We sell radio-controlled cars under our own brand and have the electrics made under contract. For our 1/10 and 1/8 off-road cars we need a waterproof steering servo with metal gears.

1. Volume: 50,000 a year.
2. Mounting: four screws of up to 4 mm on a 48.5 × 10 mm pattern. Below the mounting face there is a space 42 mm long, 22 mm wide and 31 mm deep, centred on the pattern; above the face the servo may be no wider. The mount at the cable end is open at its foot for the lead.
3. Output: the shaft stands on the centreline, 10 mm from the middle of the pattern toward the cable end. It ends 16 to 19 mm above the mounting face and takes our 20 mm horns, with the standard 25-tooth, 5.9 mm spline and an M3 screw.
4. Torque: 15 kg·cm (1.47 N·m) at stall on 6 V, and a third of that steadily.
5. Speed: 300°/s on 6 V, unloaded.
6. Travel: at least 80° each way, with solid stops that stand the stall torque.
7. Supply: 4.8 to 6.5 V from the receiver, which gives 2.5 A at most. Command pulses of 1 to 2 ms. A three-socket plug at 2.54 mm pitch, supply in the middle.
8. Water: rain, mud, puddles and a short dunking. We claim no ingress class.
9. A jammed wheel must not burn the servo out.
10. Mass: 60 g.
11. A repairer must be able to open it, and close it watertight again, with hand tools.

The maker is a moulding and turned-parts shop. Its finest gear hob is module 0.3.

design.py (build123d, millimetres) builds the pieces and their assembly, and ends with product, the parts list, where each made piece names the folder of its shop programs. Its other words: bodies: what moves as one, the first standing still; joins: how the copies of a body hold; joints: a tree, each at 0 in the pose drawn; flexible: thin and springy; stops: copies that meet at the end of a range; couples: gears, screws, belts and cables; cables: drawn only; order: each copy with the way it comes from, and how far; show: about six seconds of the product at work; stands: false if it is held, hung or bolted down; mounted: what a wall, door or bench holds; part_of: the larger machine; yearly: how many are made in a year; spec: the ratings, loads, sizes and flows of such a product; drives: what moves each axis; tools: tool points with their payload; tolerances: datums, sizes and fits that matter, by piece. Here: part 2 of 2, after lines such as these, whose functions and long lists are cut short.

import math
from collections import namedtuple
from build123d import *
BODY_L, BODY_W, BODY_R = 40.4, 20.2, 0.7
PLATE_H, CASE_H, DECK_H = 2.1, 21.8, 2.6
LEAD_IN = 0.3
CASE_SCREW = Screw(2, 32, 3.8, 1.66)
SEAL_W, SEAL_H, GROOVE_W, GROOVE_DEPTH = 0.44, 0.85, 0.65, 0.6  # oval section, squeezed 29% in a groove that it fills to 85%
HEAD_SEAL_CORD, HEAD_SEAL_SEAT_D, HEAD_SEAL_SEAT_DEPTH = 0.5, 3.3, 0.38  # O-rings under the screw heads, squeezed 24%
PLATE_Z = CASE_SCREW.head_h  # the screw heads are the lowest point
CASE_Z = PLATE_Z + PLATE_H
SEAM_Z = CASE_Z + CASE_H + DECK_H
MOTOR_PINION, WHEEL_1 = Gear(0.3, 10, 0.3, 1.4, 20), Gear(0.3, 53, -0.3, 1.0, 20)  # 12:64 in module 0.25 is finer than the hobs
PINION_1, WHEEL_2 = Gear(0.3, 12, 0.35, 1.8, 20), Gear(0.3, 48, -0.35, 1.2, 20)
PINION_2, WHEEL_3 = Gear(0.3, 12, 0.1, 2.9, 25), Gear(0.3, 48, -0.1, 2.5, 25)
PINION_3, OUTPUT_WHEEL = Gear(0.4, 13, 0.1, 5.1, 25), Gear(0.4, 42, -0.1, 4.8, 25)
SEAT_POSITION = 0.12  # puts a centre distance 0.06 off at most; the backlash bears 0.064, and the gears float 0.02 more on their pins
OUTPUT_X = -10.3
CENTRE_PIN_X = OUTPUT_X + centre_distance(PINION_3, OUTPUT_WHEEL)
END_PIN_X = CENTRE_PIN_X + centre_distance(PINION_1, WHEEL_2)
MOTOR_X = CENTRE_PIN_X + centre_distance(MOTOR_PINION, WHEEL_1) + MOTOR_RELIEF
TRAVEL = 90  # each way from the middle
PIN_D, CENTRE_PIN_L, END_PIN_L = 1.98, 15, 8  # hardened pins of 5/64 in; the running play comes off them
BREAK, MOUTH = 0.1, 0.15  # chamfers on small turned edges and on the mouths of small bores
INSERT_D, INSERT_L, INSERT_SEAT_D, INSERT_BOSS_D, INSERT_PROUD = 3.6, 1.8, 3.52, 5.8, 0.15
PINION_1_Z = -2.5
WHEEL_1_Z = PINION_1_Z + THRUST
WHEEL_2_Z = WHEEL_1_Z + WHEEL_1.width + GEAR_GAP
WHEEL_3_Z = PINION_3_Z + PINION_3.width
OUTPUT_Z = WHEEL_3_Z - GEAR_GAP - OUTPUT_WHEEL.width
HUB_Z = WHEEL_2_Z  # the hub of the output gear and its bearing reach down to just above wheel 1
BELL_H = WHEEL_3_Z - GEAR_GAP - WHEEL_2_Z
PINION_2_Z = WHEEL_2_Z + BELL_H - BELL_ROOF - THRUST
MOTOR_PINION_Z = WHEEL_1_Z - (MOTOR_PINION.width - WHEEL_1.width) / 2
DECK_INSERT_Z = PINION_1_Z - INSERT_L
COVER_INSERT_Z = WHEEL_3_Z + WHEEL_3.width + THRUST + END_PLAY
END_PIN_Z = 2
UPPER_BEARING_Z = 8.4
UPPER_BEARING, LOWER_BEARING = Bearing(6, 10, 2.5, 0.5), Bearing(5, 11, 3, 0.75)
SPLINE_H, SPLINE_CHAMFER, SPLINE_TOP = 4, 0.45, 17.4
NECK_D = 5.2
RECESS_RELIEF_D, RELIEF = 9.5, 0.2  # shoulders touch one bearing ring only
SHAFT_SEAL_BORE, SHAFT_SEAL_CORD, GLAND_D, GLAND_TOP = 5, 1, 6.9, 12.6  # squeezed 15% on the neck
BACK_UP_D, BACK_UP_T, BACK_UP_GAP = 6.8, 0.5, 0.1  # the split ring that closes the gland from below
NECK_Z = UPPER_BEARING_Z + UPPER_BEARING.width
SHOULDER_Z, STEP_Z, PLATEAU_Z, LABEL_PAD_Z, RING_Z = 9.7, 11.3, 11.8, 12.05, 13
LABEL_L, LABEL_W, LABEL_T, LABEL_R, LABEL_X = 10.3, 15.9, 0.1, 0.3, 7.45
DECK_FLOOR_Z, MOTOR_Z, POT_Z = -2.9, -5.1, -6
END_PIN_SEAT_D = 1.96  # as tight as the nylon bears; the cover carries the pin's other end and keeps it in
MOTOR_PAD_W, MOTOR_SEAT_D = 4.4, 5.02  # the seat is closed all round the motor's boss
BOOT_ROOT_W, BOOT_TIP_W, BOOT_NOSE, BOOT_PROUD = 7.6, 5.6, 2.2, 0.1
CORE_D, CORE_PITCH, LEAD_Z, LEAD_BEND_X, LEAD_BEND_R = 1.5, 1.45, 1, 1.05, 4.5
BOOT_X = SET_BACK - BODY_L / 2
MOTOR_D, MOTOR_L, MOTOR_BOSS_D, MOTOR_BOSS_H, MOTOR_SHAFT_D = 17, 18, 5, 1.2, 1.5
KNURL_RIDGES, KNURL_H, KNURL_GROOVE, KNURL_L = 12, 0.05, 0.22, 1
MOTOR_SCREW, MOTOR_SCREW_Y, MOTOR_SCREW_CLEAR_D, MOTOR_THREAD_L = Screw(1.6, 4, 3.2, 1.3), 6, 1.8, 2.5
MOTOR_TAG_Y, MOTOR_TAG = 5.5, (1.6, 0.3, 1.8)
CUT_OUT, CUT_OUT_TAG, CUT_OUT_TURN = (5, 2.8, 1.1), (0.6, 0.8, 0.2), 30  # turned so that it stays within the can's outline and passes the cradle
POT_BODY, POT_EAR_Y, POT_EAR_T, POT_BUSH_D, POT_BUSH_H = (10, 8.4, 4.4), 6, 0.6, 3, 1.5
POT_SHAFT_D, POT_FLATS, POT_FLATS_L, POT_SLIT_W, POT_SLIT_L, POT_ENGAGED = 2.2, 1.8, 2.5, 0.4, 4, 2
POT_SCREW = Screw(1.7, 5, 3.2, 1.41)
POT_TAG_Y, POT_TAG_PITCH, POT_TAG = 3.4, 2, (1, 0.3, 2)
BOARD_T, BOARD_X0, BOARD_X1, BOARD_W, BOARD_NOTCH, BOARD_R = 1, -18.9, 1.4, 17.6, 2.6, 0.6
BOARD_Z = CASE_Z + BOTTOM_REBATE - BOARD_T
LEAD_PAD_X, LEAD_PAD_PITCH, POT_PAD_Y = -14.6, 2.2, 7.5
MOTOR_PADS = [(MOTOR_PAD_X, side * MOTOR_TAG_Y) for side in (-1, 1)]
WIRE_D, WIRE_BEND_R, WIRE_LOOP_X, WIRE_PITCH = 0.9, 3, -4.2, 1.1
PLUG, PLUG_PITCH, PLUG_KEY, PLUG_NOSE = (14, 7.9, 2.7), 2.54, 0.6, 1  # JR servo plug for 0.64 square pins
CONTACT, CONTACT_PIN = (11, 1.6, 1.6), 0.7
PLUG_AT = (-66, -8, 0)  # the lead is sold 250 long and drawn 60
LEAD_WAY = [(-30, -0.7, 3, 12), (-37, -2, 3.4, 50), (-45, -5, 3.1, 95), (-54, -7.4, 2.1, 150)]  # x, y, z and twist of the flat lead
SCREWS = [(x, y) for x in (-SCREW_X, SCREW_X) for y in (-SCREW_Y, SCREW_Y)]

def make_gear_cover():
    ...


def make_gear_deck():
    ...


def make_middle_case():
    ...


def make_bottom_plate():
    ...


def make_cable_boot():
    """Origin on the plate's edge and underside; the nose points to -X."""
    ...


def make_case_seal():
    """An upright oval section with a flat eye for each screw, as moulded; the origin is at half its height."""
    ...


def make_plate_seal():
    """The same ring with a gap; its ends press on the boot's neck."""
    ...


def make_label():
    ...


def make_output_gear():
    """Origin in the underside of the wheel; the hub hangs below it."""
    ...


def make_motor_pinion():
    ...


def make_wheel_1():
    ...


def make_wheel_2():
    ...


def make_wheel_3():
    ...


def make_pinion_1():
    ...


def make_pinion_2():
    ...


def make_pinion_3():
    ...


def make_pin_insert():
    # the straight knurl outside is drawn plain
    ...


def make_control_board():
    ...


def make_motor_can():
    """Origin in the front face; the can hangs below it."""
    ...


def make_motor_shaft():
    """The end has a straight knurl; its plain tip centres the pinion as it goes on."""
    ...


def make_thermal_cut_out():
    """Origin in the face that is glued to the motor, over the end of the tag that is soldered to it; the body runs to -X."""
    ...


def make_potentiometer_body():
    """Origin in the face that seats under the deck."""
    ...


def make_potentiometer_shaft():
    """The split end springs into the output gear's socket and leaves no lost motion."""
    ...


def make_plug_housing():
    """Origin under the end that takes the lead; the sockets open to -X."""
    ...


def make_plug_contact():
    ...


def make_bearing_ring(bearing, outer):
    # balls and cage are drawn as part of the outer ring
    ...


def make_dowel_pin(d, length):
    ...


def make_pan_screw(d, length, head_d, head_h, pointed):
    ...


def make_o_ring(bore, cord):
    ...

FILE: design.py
def make_back_up_ring():
    with BuildPart() as ring:
        with BuildSketch():
            Circle(BACK_UP_D / 2)
            Circle(NECK_D / 2, mode=Mode.SUBTRACT)
            Rectangle(BACK_UP_D, BACK_UP_GAP, align=(Align.MIN, Align.CENTER), mode=Mode.SUBTRACT)
        extrude(amount=BACK_UP_T)
    return ring.part


def half_tooth(gear):
    return 180 / gear.teeth


def on_seam(x, z, y=0, turn=0, flipped=False):
    return Location((x, y, SEAM_Z + z), (180 * flipped, 0, turn))


def cut_out_place():
    """On the motor's rear face, a solder gap away from one of its tags."""
    return on_seam(MOTOR_X - MOTOR_TAG[0] / 2 - BREAK, MOTOR_Z - MOTOR_L, MOTOR_TAG_Y, CUT_OUT_TURN)


if __name__ == "__main__":
    insert, case_seal = make_pin_insert(), make_case_seal()
    case_screw, pot_screw = make_pan_screw(*CASE_SCREW, pointed=True), make_pan_screw(*POT_SCREW, pointed=True)
    motor_screw = make_pan_screw(*MOTOR_SCREW, pointed=False)
    head_seal, contact = make_o_ring(CASE_SCREW.d, HEAD_SEAL_CORD), make_plug_contact()
    assembly = Compound(children=[
        Location((0, 0, CASE_Z)) * make_middle_case(),  # Middle case-1
        on_seam(0, 0) * make_gear_deck(),  # Gear deck-1
        on_seam(0, 0) * make_gear_cover(),  # Gear cover-1
        Location((0, 0, PLATE_Z)) * make_bottom_plate(),  # Bottom plate-1
        Location((BOOT_X, 0, PLATE_Z)) * make_cable_boot(),  # Cable boot-1
        on_seam(LABEL_X, LABEL_PAD_Z) * make_label(),  # Label-1
        on_seam(OUTPUT_X, OUTPUT_Z) * make_output_gear(),  # Output gear-1
        on_seam(CENTRE_PIN_X, WHEEL_3_Z, flipped=True) * make_pinion_3(),  # Third pinion-1
        on_seam(CENTRE_PIN_X, WHEEL_3_Z + WHEEL_3.width, flipped=True) * make_wheel_3(),  # Third wheel-1
        on_seam(END_PIN_X, WHEEL_2_Z + BELL_H, turn=half_tooth(PINION_2)) * make_pinion_2(),  # Second pinion-1
        on_seam(END_PIN_X, WHEEL_2_Z, turn=half_tooth(WHEEL_2)) * make_wheel_2(),  # Second wheel-1
        on_seam(CENTRE_PIN_X, WHEEL_1_Z + WHEEL_1.width) * make_pinion_1(),  # First pinion-1
        on_seam(CENTRE_PIN_X, WHEEL_1_Z) * make_wheel_1(),  # First wheel-1
        on_seam(MOTOR_X, MOTOR_PINION_Z + MOTOR_PINION.width, turn=half_tooth(MOTOR_PINION), flipped=True) * make_motor_pinion(),  # Motor pinion-1
        on_seam(CENTRE_PIN_X, DECK_INSERT_Z) * make_dowel_pin(PIN_D, CENTRE_PIN_L),  # Centre pin-1
        on_seam(END_PIN_X, END_PIN_Z) * make_dowel_pin(PIN_D, END_PIN_L),  # End pin-1
        on_seam(CENTRE_PIN_X, DECK_INSERT_Z) * insert,  # Pin insert-1
        on_seam(CENTRE_PIN_X, COVER_INSERT_Z + INSERT_L, flipped=True) * insert,  # Pin insert-2
        on_seam(END_PIN_X, COVER_INSERT_Z + INSERT_L, flipped=True) * insert,  # Pin insert-3
        on_seam(OUTPUT_X, UPPER_BEARING_Z) * make_bearing_ring(UPPER_BEARING, False),  # Upper bearing inner ring-1
        on_seam(OUTPUT_X, UPPER_BEARING_Z) * make_bearing_ring(UPPER_BEARING, True),  # Upper bearing outer ring-1
        on_seam(OUTPUT_X, HUB_Z) * make_bearing_ring(LOWER_BEARING, False),  # Lower bearing inner ring-1
        on_seam(OUTPUT_X, HUB_Z) * make_bearing_ring(LOWER_BEARING, True),  # Lower bearing outer ring-1
        on_seam(OUTPUT_X, NECK_Z) * make_back_up_ring(),  # Back-up ring-1
        on_seam(OUTPUT_X, NECK_Z + BACK_UP_T + SHAFT_SEAL_CORD / 2) * make_o_ring(SHAFT_SEAL_BORE, SHAFT_SEAL_CORD),  # Shaft seal-1
        on_seam(MOTOR_X, MOTOR_Z) * make_motor_can(),  # Motor can-1
        on_seam(MOTOR_X, MOTOR_Z) * make_motor_shaft(),  # Motor shaft-1
        cut_out_place() * make_thermal_cut_out(),  # Thermal cut-out-1
        *[on_seam(MOTOR_X, DECK_FLOOR_Z, side * MOTOR_SCREW_Y) * motor_screw for side in (-1, 1)],  # Motor screw
        on_seam(OUTPUT_X, POT_Z) * make_potentiometer_body(),  # Potentiometer body-1
        on_seam(OUTPUT_X, POT_Z) * make_potentiometer_shaft(),  # Potentiometer shaft-1
        *[on_seam(OUTPUT_X, POT_Z - POT_EAR_T, side * POT_EAR_Y, flipped=True) * pot_screw for side in (-1, 1)],  # Potentiometer screw
        Location((0, 0, BOARD_Z)) * make_control_board(),  # Control board-1
        on_seam(0, -GROOVE_DEPTH / 2) * case_seal,  # Case seal-1
        on_seam(0, GROOVE_DEPTH / 2 - DECK_H) * case_seal,  # Case seal-2
        Location((0, 0, CASE_Z - GROOVE_DEPTH / 2)) * make_plate_seal(),  # Plate seal-1
        *[Location((x, y, PLATE_Z + HEAD_SEAL_SEAT_DEPTH / 2)) * head_seal for x, y in SCREWS],  # Screw seal
        *[Location((x, y, PLATE_Z), (180, 0, 0)) * case_screw for x, y in SCREWS],  # Case screw
        Location(PLUG_AT) * make_plug_housing(),  # Plug housing-1
        *[Location(PLUG_AT) * Pos(PLUG_NOSE - PLUG[0], way * PLUG_PITCH, PLUG[2] / 2) * contact for way in (-1, 0, 1)],  # Plug contact
    ])


def lead_core(way):
    """One core of the flat lead, from its pad on the board through the boot to its contact; way is its place across the lead."""
    y, z = way * CORE_PITCH, PLATE_Z + LEAD_Z
    points = [([LEAD_PAD_X, way * LEAD_PAD_PITCH, BOARD_Z], [0, 0, -1]), ([BOOT_X + LEAD_BEND_X, y, z], [-1, 0, 0]), ([BOOT_X - BOOT_NOSE, y, z], [-1, 0, 0])]
    stations = [(BOOT_X - BOOT_NOSE, 0, z, 0), *LEAD_WAY, (*PLUG_AT[:2], PLUG[2] / 2, 180)]
    spots = [Vector(sx, sy + y * math.cos(math.radians(twist)), sz - y * math.sin(math.radians(twist))) for sx, sy, sz, twist in stations]
    points += [(list(here), list((after - before).normalized())) for before, here, after in zip(spots, spots[1:], spots[2:])]
    points.append(([PLUG_AT[0] - PLUG[0] + PLUG_NOSE + CONTACT[0], PLUG_AT[1] - way * PLUG_PITCH, PLUG[2] / 2], [-1, 0, 0]))
    return [["case", point, direction] for point, direction in points]


def motor_wire(side, pad):
    """From a tag at the rear of the motor, under the cradle and up into the board."""
    x, y = pad
    tag_z = SEAM_Z + MOTOR_Z - MOTOR_L - MOTOR_TAG[2] + WIRE_D / 2
    return [["case", [MOTOR_X - MOTOR_TAG[0] / 2, side * MOTOR_TAG_Y, tag_z], [-1, 0, 0]],
            ["case", [x + WIRE_BEND_R, y, BOARD_Z - WIRE_BEND_R], [-1, 0, 0]], ["case", [x, y, BOARD_Z], [0, 0, 1]]]


def cut_out_wire(pad):
    """From the free tag of the thermal cut-out, under the cradle and up into the board."""
    tag = cut_out_place() * Pos(-CUT_OUT[0] - 2 * CUT_OUT_TAG[0] - LEAD_IN, 0, CUT_OUT_TAG[2] / 2 - CUT_OUT[2])
    return [["case", list(tag.position), [-1, 0, 0]], ["case", [*pad, BOARD_Z], [0, 0, 1]]]


def pot_wire(way):
    """From a tag of the potentiometer to the board, in a full loop that lets the board lie outside the case for soldering; way is its place in the row."""
    x, tag_z, r = OUTPUT_X + way * POT_TAG_PITCH, SEAM_Z + POT_Z - POT_BODY[2] - POT_TAG[2], WIRE_BEND_R
    out, back = POT_TAG_Y + way * WIRE_PITCH, POT_PAD_Y + (way - 1) * WIRE_PITCH
    points = [([x, POT_TAG_Y, tag_z], [0, 0, -1]), ([x + r, out, tag_z - r], [1, 0, 0]), ([WIRE_LOOP_X, out, tag_z - r], [1, 0, 0]),
              ([WIRE_LOOP_X + r, (out + back) / 2, tag_z], [0, 0.4, 1]), ([WIRE_LOOP_X, back, tag_z + r], [-1, 0, 0]),
              ([WIRE_LOOP_X - r, back, tag_z], [0, 0, -1]), ([x, POT_PAD_Y, BOARD_Z + BOARD_T], [0, 0, -1])]
    return [["case", point, direction] for point, direction in points]


def shaft(name, x):
    return {"name": name, "type": "hinge", "on": "case", "moves": name, "at": [x, 0, SEAM_Z], "axis": [0, 0, 1]}


def mesh(follows, drive, small, large, copies):
    return {"follows": follows, "drive": drive, "ratio": -large.teeth / small.teeth, "between": copies}


def put(copies, way, travel):
    return {"put": copies, "from": way, "travel": travel}


def seats(centre, *others):
    """Datums are the seam's face, the centre pin's seat and the output's; each seat is given by x and z of a point on its wall."""
    points = [[round(x, 2), 0, round(z, 2)] for x, z in (centre, *others)]
    return {"datums": [[0, BODY_W / 2 - RELIEF, 0], *points[:2]], "features": [{"at": point, "position": SEAT_POSITION} for point in points[1:]]}


def numbered(name, count):
    return [f"{name}-{k}" for k in range(1, count + 1)]


ABOVE, BELOW = [0, 0, 1], [0, 0, -1]
NYLON = {"material": "PA6-GF30", "finish": "#26272b plastic"}
BRASS = {"material": "brass C360", "finish": "brass"}
STEEL = {"material": "alloy steel 42CrMo4", "finish": "blackened steel"}
DOWEL = {"material": "hardened steel, 60 HRC", "finish": "ground steel"}
MOTOR = f"brushed DC motor 17 x 18, 6 V, 13800 rpm, 7.5 mN m and 1.85 A at stall, with suppressor ring and knurled shaft, knurl {MOTOR_SHAFT_D + 2 * KNURL_H:g}"
POTENTIOMETER = f"servo potentiometer 5k linear, 220 degrees, split shaft {POT_SHAFT_D} with two flats"
UPPER = {"bought": "ball bearing MR106, 6 x 10 x 2.5", "material": "bearing steel", "finish": "steel"}
LOWER = {"bought": "open ball bearing 618/5, 5 x 11 x 3", "material": "bearing steel", "finish": "steel"}
SERVO_PLUG = "JR servo plug, 3 crimp sockets at 2.54, 3 A"

product = {
    "name": "Waterproof metal gear steering servo, 15 kg cm",
    "yearly": 50000,
    "pieces": {
        "Gear cover": {"folder": "gear_cover", **NYLON},
        "Gear deck": {"folder": "gear_deck", **NYLON},
        "Middle case": {"folder": "middle_case", "material": "aluminium 6063-T6", "finish": "matt silver anodised aluminium"},
        "Bottom plate": {"folder": "bottom_plate", **NYLON},
        "Cable boot": {"folder": "cable_boot", "material": "TPE", "finish": "black rubber"},
        "Case seal": {"folder": "case_seal", "material": "silicone", "finish": "black rubber"},
        "Plate seal": {"folder": "plate_seal", "material": "silicone", "finish": "black rubber"},
        "Label": {"folder": "label", "material": "PET", "finish": "#e3e545 plastic"},
        "Output gear": {"folder": "output_gear", **BRASS},
        "Third wheel": {"folder": "wheel_3", **BRASS},
        "Second wheel": {"folder": "wheel_2", **BRASS},
        "First wheel": {"folder": "wheel_1", **BRASS},
        "Third pinion": {"folder": "pinion_3", **STEEL},
        "Second pinion": {"folder": "pinion_2", **STEEL},
        "First pinion": {"folder": "pinion_1", **STEEL},
        "Motor pinion": {"folder": "motor_pinion", **BRASS},
        "Pin insert": {"folder": "pin_insert", **BRASS},
        "Control board": {"folder": "control_board", "material": "FR4", "finish": "green"},
        "Centre pin": {"bought": f"hardened dowel pin {PIN_D} x {CENTRE_PIN_L}, steel", **DOWEL, "grams": 0.36},
        "End pin": {"bought": f"hardened dowel pin {PIN_D} x {END_PIN_L}, steel", **DOWEL, "grams": 0.2},
        "Upper bearing inner ring": {**UPPER, "grams": 0.2},
        "Upper bearing outer ring": {**UPPER, "grams": 0.4},
        "Lower bearing inner ring": {**LOWER, "grams": 0.35},
        "Lower bearing outer ring": {**LOWER, "grams": 0.8},
        "Motor can": {"bought": MOTOR, "material": "steel", "finish": "zinc steel", "grams": 18.7,
                      "threads": [{"male": False, "d": MOTOR_SCREW.d, "pitch": 0.35, "from": [0, side * MOTOR_SCREW_Y, 0],
                                   "to": [0, side * MOTOR_SCREW_Y, -MOTOR_THREAD_L]} for side in (-1, 1)]},
        "Motor shaft": {"bought": MOTOR, "material": "steel", "finish": "steel", "grams": 0.3},
        "Thermal cut-out": {"bought": "resettable bimetal thermal cut-out, opens at 90 C, 5 x 2.8 x 1.1, 0.01 ohm at most, tags cut to 0.6",
                            "material": "PBT", "finish": "black plastic", "grams": 0.05},
        "Potentiometer body": {"bought": POTENTIOMETER, "material": "PBT", "finish": "#1f5a46 plastic", "grams": 1.2},
        "Potentiometer shaft": {"bought": POTENTIOMETER, "material": "brass", "finish": "nickel", "grams": 0.4},
        "Plug housing": {"bought": SERVO_PLUG, "material": "PA66", "finish": "black plastic", "grams": 0.3},
        "Plug contact": {"bought": SERVO_PLUG, "material": "brass", "finish": "gold", "grams": 0.1},
        "Case screw": {"bought": f"TAPPING {CASE_SCREW.d}x{CASE_SCREW.length}", "finish": "blackened steel"},
        "Potentiometer screw": {"bought": f"TAPPING {POT_SCREW.d}x{POT_SCREW.length}"},
        "Motor screw": {"bought": f"ISO7045 M{MOTOR_SCREW.d}x{MOTOR_SCREW.length}"},
        "Shaft seal": {"bought": f"ORING {SHAFT_SEAL_BORE}x{SHAFT_SEAL_CORD}", "material": "rubber FKM", "finish": "#8a4420 rubber"},
        "Back-up ring": {"bought": f"split PTFE back-up ring {NECK_D} x {BACK_UP_D} x {BACK_UP_T}", "material": "PTFE", "finish": "white plastic", "grams": 0.02, "flexible": True},
        "Screw seal": {"bought": f"ORING {CASE_SCREW.d}x{HEAD_SEAL_CORD}", "material": "rubber NBR", "finish": "black rubber"},
    },
    "bodies": {
        "case": ["Middle case-1"],
        "output": ["Output gear-1", "Back-up ring-1", "Upper bearing inner ring-1", "Lower bearing outer ring-1", "Potentiometer shaft-1"],
        "gear 3": ["Third wheel-1", "Third pinion-1"],
        "gear 2": ["Second wheel-1", "Second pinion-1"],
        "gear 1": ["First wheel-1", "First pinion-1"],
        "rotor": ["Motor shaft-1", "Motor pinion-1"],
    },
    # the label has its own adhesive; the board is bedded in soft silicone, which peels off for a repair
    "joins": [
        ["First pinion-1", "First wheel-1", "press"], ["Second pinion-1", "Second wheel-1", "press"], ["Third pinion-1", "Third wheel-1", "press"],
        ["Motor pinion-1", "Motor shaft-1", "press"], ["End pin-1", "Gear deck-1", "press"],
        ["Pin insert-1", "Gear deck-1", "press"], ["Pin insert-2", "Gear cover-1", "press"], ["Pin insert-3", "Gear cover-1", "press"],
        ["Lower bearing outer ring-1", "Output gear-1", "press"],
        ["Label-1", "Gear cover-1", "glue"], ["Control board-1", "Middle case-1", "glue"],
        ["Thermal cut-out-1", "Motor can-1", "glue"],
    ],
    "joints": [{**shaft("output", OUTPUT_X), "range": [-TRAVEL, TRAVEL]}, shaft("gear 3", CENTRE_PIN_X), shaft("gear 2", END_PIN_X),
               shaft("gear 1", CENTRE_PIN_X), shaft("rotor", MOTOR_X)],
    # the controller ends its travel just short of these stops; the range is given from stop to stop
    "stops": [{"joint": "output", "at": end, "between": ["Output gear-1", "Gear cover-1"]} for end in (-TRAVEL, TRAVEL)],
    "couples": [
        mesh("gear 3", "output", PINION_3, OUTPUT_WHEEL, ["Third pinion-1", "Output gear-1"]),
        mesh("gear 2", "gear 3", PINION_2, WHEEL_3, ["Second pinion-1", "Third wheel-1"]),
        mesh("gear 1", "gear 2", PINION_1, WHEEL_2, ["First pinion-1", "Second wheel-1"]),
        mesh("rotor", "gear 1", MOTOR_PINION, WHEEL_1, ["Motor pinion-1", "First wheel-1"]),
    ],
    # 7.2 mN m (after lead and bridge) x 274 x 0.75 gives the 15 kg cm at stall on 6 V, a third of it steadily; 13800 rpm gives 0.2 s per 60 degrees
    "drives": [{"joint": "output", "by": ["Motor can-1", "Motor shaft-1"], "rated": 0.49, "peak": 1.47, "speed": 300, "brake": False}],
    # the steady torque is 2.5 kg at 20 mm; the horn is the customer's, so the point lies on the axis
    "tools": [{"on": "Output gear-1", "at": [OUTPUT_X, 0, SEAM_Z + SPLINE_TOP], "payload_kg": 2.5}],
    # Rails: VM, 4.8 to 6.5 V and up to 2 A at stall, from the receiver by the red and black cores; 3.3 V, 10 mA, from regulator U2.
    # The red motor wire runs through the thermal cut-out. Reversal: U1 first shorts the motor through the bridge until it is at rest.
    # Motor: MOSFET bridge Q1 to Q4 (4 A) by two wires from J2.  Potentiometer: 3.3 V, wiper and ground by three wires from RV1 to U1.
    # Stall: when U1 drives the motor for 2 s and the wiper does not move, it cuts the duty to a third, which leaves 1.2 W in the winding.
    # Command pulse: white core, J1, to U1, which takes its program through TP1.  There is no brake, fan or stop button; taking the supply away stops the drive.
    "cables": [
        {"d": CORE_D, "finish": "white plastic", "through": lead_core(1)},
        {"d": CORE_D, "finish": "#d8283c plastic", "through": lead_core(0)},
        {"d": CORE_D, "finish": "black plastic", "through": lead_core(-1)},
        {"d": WIRE_D, "finish": "#d8283c plastic", "through": cut_out_wire(MOTOR_PADS[1])},
        {"d": WIRE_D, "finish": "black plastic", "through": motor_wire(-1, MOTOR_PADS[0])},
        {"d": WIRE_D, "finish": "#d8283c plastic", "through": pot_wire(-1)},
        {"d": WIRE_D, "finish": "white plastic", "through": pot_wire(0)},
        {"d": WIRE_D, "finish": "black plastic", "through": pot_wire(1)},
    ],
    # Meshes, pins and the shaft seal are greased, the motor screws get thread locker, and heat paste fills the gap between motor and cradle.
    # The shaft seal goes over the spline on a thin sleeve. The boot is bonded onto the lead, which is soldered to the loose board.
    # The potentiometer's wires are soldered with the board beside the case, the motor's once it is seated; the plate then closes over the boot.
    "order": [
        {"group": "gear 1", "steps": [{"put": ["First wheel-1"]}, put(["First pinion-1"], ABOVE, 5)]},
        {"group": "gear 2", "steps": [{"put": ["Second wheel-1"]}, put(["Second pinion-1"], ABOVE, 5)]},
        {"group": "gear 3", "steps": [{"put": ["Third wheel-1"]}, put(["Third pinion-1"], BELOW, 5)]},
        {"group": "output", "steps": [{"put": ["Output gear-1"]}, put(["Lower bearing inner ring-1", "Lower bearing outer ring-1"], BELOW, 5)]},
        {"group": "motor", "steps": [{"put": ["Motor can-1", "Motor shaft-1"]}, put(["Motor pinion-1"], ABOVE, 5), put(["Thermal cut-out-1"], BELOW, 5)]},
        {"group": "cover", "steps": [{"put": ["Gear cover-1"]}, put(["Pin insert-2", "Pin insert-3"], BELOW, 15)]},
        {"group": "deck", "steps": [
            {"put": ["Gear deck-1"]}, put(["Pin insert-1", "End pin-1"], ABOVE, 10),
            put(["Potentiometer body-1", "Potentiometer shaft-1"], BELOW, 15), put(numbered("Potentiometer screw", 2), BELOW, 12),
            put(["@motor"], BELOW, 10), put(numbered("Motor screw", 2), ABOVE, 18), put(["Case seal-2"], BELOW, 25)]},
        {"group": "plate", "steps": [{"put": ["Bottom plate-1"]}, put(["Plate seal-1"], ABOVE, 8), put(numbered("Screw seal", 4), BELOW, 3)]},
        {"put": ["Middle case-1"]},
        put(["@deck"], ABOVE, 25),
        {"put": ["@gear 1"], "path": [[0, 0, BREAK - PINION_1_Z], [0, -22, 0]]},
        put(["Centre pin-1"], ABOVE, 16),
        put(["@output"], ABOVE, 12),
        put(["@gear 2"], ABOVE, 20),
        put(["@gear 3"], ABOVE, 20),
        put(["Upper bearing inner ring-1", "Upper bearing outer ring-1"], ABOVE, 12),
        put(["Back-up ring-1"], ABOVE, 10),
        put(["Shaft seal-1", "Case seal-1"], ABOVE, 20),
        put(["@cover"], ABOVE, 20),
        put(["Control board-1"], BELOW, 15),
        put(["Cable boot-1"], BELOW, 8),
        put(["@plate"], BELOW, 8),
        put(numbered("Case screw", 4), BELOW, 35),
        put(["Label-1"], ABOVE, 8),
        # the contacts are crimped on first and then latched into the housing
        put(["Plug housing-1", *numbered("Plug contact", 3)], [-1, 0, 0], 5),
    ],
    "show": [{"move": {"output": TRAVEL}, "seconds": 1.2}, {"move": {"output": -TRAVEL}, "seconds": 2.2},
             {"move": {"output": TRAVEL / 3}, "seconds": 1.6}, {"move": {"output": 0}, "seconds": 1}],
    # the mould's steel is fitted to the seats that set the centre distances
    "tolerances": {
        "Gear deck": seats((CENTRE_PIN_X + INSERT_SEAT_D / 2, DECK_INSERT_Z + INSERT_L / 2), (OUTPUT_X + LOWER_BEARING.bore / 2, HUB_Z + LOWER_BEARING.width / 2),
                           (END_PIN_X + END_PIN_SEAT_D / 2, (END_PIN_Z + PINION_2_Z) / 2), (MOTOR_X + MOTOR_SEAT_D / 2, MOTOR_Z + MOTOR_BOSS_H / 2)),
        "Gear cover": seats((CENTRE_PIN_X + INSERT_SEAT_D / 2, COVER_INSERT_Z + INSERT_L / 2), (OUTPUT_X + UPPER_BEARING.outside / 2, NECK_Z - UPPER_BEARING.width / 2),
                            (END_PIN_X + INSERT_SEAT_D / 2, COVER_INSERT_Z + INSERT_L / 2)),
    },
    "stands": False,
    "mounted": ["Gear cover-1"],
    "part_of": "radio-controlled car",
    "spec": {"grams": 60,
             "volts": 6, "watts": 11, "use": "vehicle, outdoor, wet",
             "loads": [{"joint": "output", "newton_metres": 1.47}], "mates": [["Output gear-1", "M3"]]},
}
